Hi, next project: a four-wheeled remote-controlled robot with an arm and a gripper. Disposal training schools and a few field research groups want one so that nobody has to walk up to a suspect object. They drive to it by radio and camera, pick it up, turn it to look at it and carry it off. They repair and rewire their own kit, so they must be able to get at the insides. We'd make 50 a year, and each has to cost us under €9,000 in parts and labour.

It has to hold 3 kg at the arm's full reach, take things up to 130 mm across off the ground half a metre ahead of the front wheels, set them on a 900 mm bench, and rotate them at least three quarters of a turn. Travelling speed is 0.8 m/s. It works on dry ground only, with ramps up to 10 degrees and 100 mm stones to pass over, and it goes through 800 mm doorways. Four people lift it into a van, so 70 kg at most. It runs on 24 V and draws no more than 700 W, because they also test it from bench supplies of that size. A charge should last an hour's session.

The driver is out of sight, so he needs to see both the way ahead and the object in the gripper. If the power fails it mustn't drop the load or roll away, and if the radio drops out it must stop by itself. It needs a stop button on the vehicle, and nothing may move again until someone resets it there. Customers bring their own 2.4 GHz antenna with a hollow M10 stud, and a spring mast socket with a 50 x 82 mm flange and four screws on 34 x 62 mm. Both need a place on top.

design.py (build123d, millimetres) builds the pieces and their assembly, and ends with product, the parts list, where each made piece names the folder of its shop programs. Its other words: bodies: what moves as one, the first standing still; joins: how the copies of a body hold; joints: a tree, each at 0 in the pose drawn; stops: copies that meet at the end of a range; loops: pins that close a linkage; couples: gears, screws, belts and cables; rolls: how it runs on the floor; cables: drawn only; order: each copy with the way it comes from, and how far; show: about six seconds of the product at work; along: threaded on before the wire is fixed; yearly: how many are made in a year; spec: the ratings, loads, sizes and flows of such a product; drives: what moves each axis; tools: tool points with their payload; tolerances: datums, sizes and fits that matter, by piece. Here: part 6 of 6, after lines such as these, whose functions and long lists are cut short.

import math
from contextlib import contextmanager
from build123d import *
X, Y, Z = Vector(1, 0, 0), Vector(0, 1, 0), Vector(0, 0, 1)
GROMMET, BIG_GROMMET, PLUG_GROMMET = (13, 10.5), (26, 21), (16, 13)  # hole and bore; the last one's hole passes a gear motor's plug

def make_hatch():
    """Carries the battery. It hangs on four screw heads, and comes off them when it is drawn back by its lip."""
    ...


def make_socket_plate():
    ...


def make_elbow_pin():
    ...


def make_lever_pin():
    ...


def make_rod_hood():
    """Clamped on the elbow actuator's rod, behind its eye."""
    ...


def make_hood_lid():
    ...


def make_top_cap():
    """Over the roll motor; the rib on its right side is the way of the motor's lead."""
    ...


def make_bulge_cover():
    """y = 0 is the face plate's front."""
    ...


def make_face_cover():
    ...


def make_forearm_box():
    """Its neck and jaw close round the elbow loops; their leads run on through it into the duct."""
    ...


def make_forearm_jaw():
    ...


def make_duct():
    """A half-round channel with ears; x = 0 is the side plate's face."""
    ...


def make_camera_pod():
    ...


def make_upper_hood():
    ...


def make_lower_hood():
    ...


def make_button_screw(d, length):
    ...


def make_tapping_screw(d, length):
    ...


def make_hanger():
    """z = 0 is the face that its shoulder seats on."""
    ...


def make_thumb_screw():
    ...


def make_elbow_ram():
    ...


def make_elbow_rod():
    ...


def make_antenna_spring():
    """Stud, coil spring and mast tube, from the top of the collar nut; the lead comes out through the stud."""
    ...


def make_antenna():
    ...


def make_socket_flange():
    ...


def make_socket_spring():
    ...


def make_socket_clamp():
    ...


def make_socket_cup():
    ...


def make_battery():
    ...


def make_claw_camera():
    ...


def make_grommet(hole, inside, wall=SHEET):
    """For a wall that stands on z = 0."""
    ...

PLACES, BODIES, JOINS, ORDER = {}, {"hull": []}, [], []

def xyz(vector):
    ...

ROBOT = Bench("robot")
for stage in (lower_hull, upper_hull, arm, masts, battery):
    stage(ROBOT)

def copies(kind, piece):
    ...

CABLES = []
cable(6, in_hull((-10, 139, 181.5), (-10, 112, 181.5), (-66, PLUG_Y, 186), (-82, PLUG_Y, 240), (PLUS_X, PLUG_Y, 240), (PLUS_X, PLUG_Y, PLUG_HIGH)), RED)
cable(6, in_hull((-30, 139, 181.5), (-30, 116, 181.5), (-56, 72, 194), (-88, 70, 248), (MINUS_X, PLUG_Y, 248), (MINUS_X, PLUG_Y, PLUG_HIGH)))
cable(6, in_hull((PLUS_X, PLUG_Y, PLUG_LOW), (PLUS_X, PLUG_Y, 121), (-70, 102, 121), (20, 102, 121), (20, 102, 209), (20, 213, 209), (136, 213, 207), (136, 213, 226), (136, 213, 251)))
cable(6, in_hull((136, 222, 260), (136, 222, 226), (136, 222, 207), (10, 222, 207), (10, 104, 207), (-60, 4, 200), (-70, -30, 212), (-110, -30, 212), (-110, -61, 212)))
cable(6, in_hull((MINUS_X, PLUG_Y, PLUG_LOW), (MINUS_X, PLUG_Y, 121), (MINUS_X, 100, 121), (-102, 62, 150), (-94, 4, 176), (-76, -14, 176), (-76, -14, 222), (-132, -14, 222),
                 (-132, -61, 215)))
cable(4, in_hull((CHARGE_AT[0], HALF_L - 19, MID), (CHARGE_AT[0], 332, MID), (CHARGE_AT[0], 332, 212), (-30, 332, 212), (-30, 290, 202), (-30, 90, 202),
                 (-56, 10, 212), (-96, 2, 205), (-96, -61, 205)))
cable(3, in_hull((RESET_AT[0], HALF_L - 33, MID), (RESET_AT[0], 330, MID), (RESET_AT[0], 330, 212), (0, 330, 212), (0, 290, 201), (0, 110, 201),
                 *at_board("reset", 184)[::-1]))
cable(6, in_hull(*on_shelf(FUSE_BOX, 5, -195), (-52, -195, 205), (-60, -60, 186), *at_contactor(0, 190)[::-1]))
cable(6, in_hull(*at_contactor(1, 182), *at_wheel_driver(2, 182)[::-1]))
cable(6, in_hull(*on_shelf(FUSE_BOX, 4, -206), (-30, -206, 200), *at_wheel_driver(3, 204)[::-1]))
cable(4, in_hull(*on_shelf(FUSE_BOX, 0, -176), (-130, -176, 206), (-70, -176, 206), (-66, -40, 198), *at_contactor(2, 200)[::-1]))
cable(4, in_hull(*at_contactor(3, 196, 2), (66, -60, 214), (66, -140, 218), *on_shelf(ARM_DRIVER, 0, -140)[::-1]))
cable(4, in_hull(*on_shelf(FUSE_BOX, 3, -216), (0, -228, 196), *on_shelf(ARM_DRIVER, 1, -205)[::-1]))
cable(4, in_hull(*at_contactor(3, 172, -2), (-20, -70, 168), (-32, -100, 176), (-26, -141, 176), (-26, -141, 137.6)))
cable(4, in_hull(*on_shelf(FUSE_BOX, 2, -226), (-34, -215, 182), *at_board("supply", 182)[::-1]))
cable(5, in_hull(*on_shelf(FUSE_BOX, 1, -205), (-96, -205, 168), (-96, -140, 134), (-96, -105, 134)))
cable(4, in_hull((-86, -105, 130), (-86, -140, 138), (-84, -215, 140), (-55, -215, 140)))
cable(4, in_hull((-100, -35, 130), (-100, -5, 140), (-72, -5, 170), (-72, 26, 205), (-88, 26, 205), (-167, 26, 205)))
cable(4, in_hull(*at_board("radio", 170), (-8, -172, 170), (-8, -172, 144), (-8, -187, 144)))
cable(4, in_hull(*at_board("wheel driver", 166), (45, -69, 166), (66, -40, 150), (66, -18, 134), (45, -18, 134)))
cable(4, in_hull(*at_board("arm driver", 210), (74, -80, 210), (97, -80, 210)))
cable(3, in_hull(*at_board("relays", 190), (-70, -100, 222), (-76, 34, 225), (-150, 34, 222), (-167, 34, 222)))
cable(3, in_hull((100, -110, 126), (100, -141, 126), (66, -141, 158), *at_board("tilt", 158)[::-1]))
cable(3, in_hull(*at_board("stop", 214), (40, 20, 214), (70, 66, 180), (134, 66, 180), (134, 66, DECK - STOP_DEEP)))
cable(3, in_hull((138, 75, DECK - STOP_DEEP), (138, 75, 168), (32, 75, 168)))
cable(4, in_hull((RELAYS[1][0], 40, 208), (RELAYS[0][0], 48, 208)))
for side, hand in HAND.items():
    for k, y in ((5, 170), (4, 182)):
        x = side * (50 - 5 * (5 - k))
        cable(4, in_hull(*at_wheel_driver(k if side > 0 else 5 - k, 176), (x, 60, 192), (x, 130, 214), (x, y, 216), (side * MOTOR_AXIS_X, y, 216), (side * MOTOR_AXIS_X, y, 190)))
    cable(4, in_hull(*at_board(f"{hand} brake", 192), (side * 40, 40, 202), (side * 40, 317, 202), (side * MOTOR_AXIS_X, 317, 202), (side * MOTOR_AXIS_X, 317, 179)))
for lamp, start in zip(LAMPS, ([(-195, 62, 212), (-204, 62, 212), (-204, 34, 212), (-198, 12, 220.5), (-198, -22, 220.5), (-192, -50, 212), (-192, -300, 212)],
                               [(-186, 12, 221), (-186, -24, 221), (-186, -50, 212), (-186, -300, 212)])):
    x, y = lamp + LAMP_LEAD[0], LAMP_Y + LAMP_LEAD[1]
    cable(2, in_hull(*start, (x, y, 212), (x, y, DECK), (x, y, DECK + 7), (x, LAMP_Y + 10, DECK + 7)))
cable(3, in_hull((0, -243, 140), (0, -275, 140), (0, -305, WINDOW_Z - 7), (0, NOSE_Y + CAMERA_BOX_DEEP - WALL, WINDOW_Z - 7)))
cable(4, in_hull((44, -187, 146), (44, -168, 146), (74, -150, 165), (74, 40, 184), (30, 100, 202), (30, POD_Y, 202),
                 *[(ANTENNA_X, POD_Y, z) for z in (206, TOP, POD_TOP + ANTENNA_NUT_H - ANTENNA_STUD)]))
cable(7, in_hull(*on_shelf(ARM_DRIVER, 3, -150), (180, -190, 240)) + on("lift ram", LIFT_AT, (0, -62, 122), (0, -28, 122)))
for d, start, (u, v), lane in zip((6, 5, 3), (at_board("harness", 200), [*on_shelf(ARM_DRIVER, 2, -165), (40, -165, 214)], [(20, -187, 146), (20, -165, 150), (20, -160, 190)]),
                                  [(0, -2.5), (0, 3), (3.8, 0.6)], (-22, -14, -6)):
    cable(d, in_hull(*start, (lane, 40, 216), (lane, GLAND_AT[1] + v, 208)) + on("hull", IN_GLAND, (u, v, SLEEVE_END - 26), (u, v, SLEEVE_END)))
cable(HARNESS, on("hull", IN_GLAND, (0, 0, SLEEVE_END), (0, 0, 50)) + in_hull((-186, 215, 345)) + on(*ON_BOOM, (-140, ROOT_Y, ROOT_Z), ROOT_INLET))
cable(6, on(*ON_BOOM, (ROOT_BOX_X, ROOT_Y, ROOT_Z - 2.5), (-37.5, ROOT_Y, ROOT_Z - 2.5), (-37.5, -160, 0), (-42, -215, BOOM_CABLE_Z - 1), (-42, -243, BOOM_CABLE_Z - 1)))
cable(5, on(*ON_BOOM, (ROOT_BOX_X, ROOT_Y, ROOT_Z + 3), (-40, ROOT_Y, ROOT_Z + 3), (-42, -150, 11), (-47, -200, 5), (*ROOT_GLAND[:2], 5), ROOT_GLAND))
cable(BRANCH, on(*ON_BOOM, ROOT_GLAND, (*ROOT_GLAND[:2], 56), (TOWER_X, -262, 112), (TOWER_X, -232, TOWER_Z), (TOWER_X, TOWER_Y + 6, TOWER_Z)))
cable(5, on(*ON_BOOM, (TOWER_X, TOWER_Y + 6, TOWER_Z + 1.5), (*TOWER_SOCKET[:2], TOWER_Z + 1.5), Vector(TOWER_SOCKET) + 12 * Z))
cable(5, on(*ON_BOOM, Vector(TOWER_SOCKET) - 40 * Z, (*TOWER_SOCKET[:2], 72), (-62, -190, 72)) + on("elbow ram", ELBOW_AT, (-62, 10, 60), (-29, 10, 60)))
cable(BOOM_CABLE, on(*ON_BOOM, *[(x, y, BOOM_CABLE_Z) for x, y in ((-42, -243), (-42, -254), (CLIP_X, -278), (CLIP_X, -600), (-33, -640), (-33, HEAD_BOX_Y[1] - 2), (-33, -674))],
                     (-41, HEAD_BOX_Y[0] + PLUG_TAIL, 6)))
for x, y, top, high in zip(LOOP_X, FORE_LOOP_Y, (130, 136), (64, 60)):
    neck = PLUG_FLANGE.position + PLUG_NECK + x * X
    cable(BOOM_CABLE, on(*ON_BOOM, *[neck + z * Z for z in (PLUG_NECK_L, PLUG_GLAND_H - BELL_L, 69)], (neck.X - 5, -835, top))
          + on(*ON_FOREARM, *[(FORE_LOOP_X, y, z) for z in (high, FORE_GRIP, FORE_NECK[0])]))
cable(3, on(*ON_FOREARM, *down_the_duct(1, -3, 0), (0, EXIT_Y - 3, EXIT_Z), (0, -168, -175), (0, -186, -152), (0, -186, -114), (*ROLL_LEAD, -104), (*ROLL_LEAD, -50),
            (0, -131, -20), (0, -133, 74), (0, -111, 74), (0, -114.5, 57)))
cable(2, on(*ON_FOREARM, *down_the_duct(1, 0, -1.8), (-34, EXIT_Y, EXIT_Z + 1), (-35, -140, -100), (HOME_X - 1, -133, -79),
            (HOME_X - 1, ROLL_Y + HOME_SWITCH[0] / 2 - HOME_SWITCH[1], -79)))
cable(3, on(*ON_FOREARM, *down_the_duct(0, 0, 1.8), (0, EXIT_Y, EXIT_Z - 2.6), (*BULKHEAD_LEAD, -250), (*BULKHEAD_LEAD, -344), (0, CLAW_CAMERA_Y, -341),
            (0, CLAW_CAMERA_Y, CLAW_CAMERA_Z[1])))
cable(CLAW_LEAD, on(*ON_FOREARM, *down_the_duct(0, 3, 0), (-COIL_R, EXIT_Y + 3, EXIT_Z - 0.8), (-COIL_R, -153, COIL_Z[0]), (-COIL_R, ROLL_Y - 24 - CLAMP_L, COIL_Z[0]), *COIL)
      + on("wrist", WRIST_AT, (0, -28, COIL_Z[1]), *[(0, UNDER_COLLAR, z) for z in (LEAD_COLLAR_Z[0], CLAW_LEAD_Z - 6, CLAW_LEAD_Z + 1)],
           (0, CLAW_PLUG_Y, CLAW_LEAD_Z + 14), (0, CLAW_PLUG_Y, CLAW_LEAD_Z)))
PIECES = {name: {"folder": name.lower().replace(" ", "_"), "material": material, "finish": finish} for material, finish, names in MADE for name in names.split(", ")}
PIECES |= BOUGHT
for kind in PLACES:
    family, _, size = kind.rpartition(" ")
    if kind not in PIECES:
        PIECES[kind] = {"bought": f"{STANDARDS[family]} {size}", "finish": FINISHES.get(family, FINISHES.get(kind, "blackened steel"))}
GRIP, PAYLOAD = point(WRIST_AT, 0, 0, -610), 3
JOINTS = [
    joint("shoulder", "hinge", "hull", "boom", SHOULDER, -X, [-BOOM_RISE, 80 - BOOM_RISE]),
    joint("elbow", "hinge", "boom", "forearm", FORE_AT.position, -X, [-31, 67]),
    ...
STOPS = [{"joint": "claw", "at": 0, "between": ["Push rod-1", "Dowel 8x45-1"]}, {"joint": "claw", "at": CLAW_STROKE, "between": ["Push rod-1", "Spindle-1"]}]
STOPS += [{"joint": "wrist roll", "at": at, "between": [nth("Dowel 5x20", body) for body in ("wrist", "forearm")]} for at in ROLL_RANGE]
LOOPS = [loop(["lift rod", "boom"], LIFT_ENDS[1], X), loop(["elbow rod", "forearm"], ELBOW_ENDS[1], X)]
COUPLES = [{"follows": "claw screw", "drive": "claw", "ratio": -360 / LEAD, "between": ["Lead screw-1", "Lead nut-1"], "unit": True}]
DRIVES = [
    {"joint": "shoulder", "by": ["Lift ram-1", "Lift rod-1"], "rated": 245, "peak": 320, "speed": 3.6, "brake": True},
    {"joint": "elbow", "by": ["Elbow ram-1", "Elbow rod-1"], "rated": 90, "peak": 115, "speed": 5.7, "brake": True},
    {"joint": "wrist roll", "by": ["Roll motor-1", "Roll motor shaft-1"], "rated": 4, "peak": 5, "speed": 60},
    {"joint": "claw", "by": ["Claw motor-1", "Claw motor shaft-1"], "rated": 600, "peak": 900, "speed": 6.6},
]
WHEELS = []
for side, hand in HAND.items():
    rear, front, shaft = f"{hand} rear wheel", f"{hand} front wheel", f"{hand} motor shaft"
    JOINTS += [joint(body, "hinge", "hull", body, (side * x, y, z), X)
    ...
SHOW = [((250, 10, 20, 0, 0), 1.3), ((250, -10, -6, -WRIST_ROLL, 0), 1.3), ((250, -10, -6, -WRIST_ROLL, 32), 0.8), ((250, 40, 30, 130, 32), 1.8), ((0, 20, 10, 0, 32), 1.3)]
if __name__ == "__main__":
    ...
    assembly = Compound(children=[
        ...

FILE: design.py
        *copies("Top cap", make_top_cap()),  # Top cap
        *copies("Bulge cover", make_bulge_cover()),  # Bulge cover
        *copies("Face cover", make_face_cover()),  # Face cover
        *copies("Duct grommet", make_grommet(*PLUG_GROMMET)),  # Duct grommet
        *copies("Forearm box", make_forearm_box()),  # Forearm box
        *copies("Forearm jaw", make_forearm_jaw()),  # Forearm jaw
        *copies("Screw M3x20", make_button_screw(3, 20)),  # Screw M3x20
        *copies("Duct", make_duct()),  # Duct
        *copies("Camera pod", make_camera_pod()),  # Camera pod
        *copies("Upper hood", make_upper_hood()),  # Upper hood
        *copies("Claw camera", make_claw_camera()),  # Claw camera
        *copies("Lower hood", make_lower_hood()),  # Lower hood
        *copies("Tapping screw 4.2x19", make_tapping_screw(4.2, 19)),  # Tapping screw 4.2x19
        *copies("Elbow pin", make_elbow_pin()),  # Elbow pin
        *copies("Elbow ram", make_elbow_ram()),  # Elbow ram
        *copies("Elbow rod", make_elbow_rod()),  # Elbow rod
        *copies("Rod hood", make_rod_hood()),  # Rod hood
        *copies("Tapping screw 2.9x16", make_tapping_screw(2.9, 16)),  # Tapping screw 2.9x16
        *copies("Hood lid", make_hood_lid()),  # Hood lid
        *copies("Lever pin", make_lever_pin()),  # Lever pin
        *copies("Socket plate", make_socket_plate()),  # Socket plate
        *copies("Socket flange", make_socket_flange()),  # Socket flange
        *copies("Socket spring", make_socket_spring()),  # Socket spring
        *copies("Socket clamp", make_socket_clamp()),  # Socket clamp
        *copies("Socket cup", make_socket_cup()),  # Socket cup
        *copies("Antenna spring", make_antenna_spring()),  # Antenna spring
        *copies("Antenna", make_antenna()),  # Antenna
        *copies("Hatch", make_hatch()),  # Hatch
        *copies("Battery", make_battery()),  # Battery
        *copies("Hanger", make_hanger()),  # Hanger
        *copies("Thumb screw", make_thumb_screw()),  # Thumb screw
    ])

product = {
    "name": "Wheeled handling robot with a two-link arm",
    "yearly": 50,
    "pieces": PIECES,
    "bodies": BODIES,
    "joins": JOINS,
    "joints": JOINTS,
    "loops": LOOPS,
    "couples": COUPLES,
    "drives": DRIVES,
    "stops": STOPS,
    "rolls": {"along": xyz(-Y), "wheels": WHEELS},
    "tools": [{"on": "Finger core-1", "at": xyz(GRIP), "payload_kg": PAYLOAD}],
    "cables": CABLES,
    # Of each pair of dowels, the second one's hole is reamed through the bolted pieces, with the first dowel and the pivot pin in place.
    "tolerances": {"together": [["Boom", "Tower cheek"], ["Rear deck", "Stand"]]},
    "order": ORDER + ROBOT.steps,
    "show": [{"move": dict(zip(("roll", "shoulder", "elbow", "wrist roll", "claw"), pose)), "seconds": seconds} for pose, seconds in SHOW],
    "spec": {"grams": 53700, "volts": 24, "watts": 700, "loads": [{"on": "Finger core-1", "newtons": 10 * PAYLOAD, "way": xyz(-Z), "at": xyz(GRIP)}]},
}
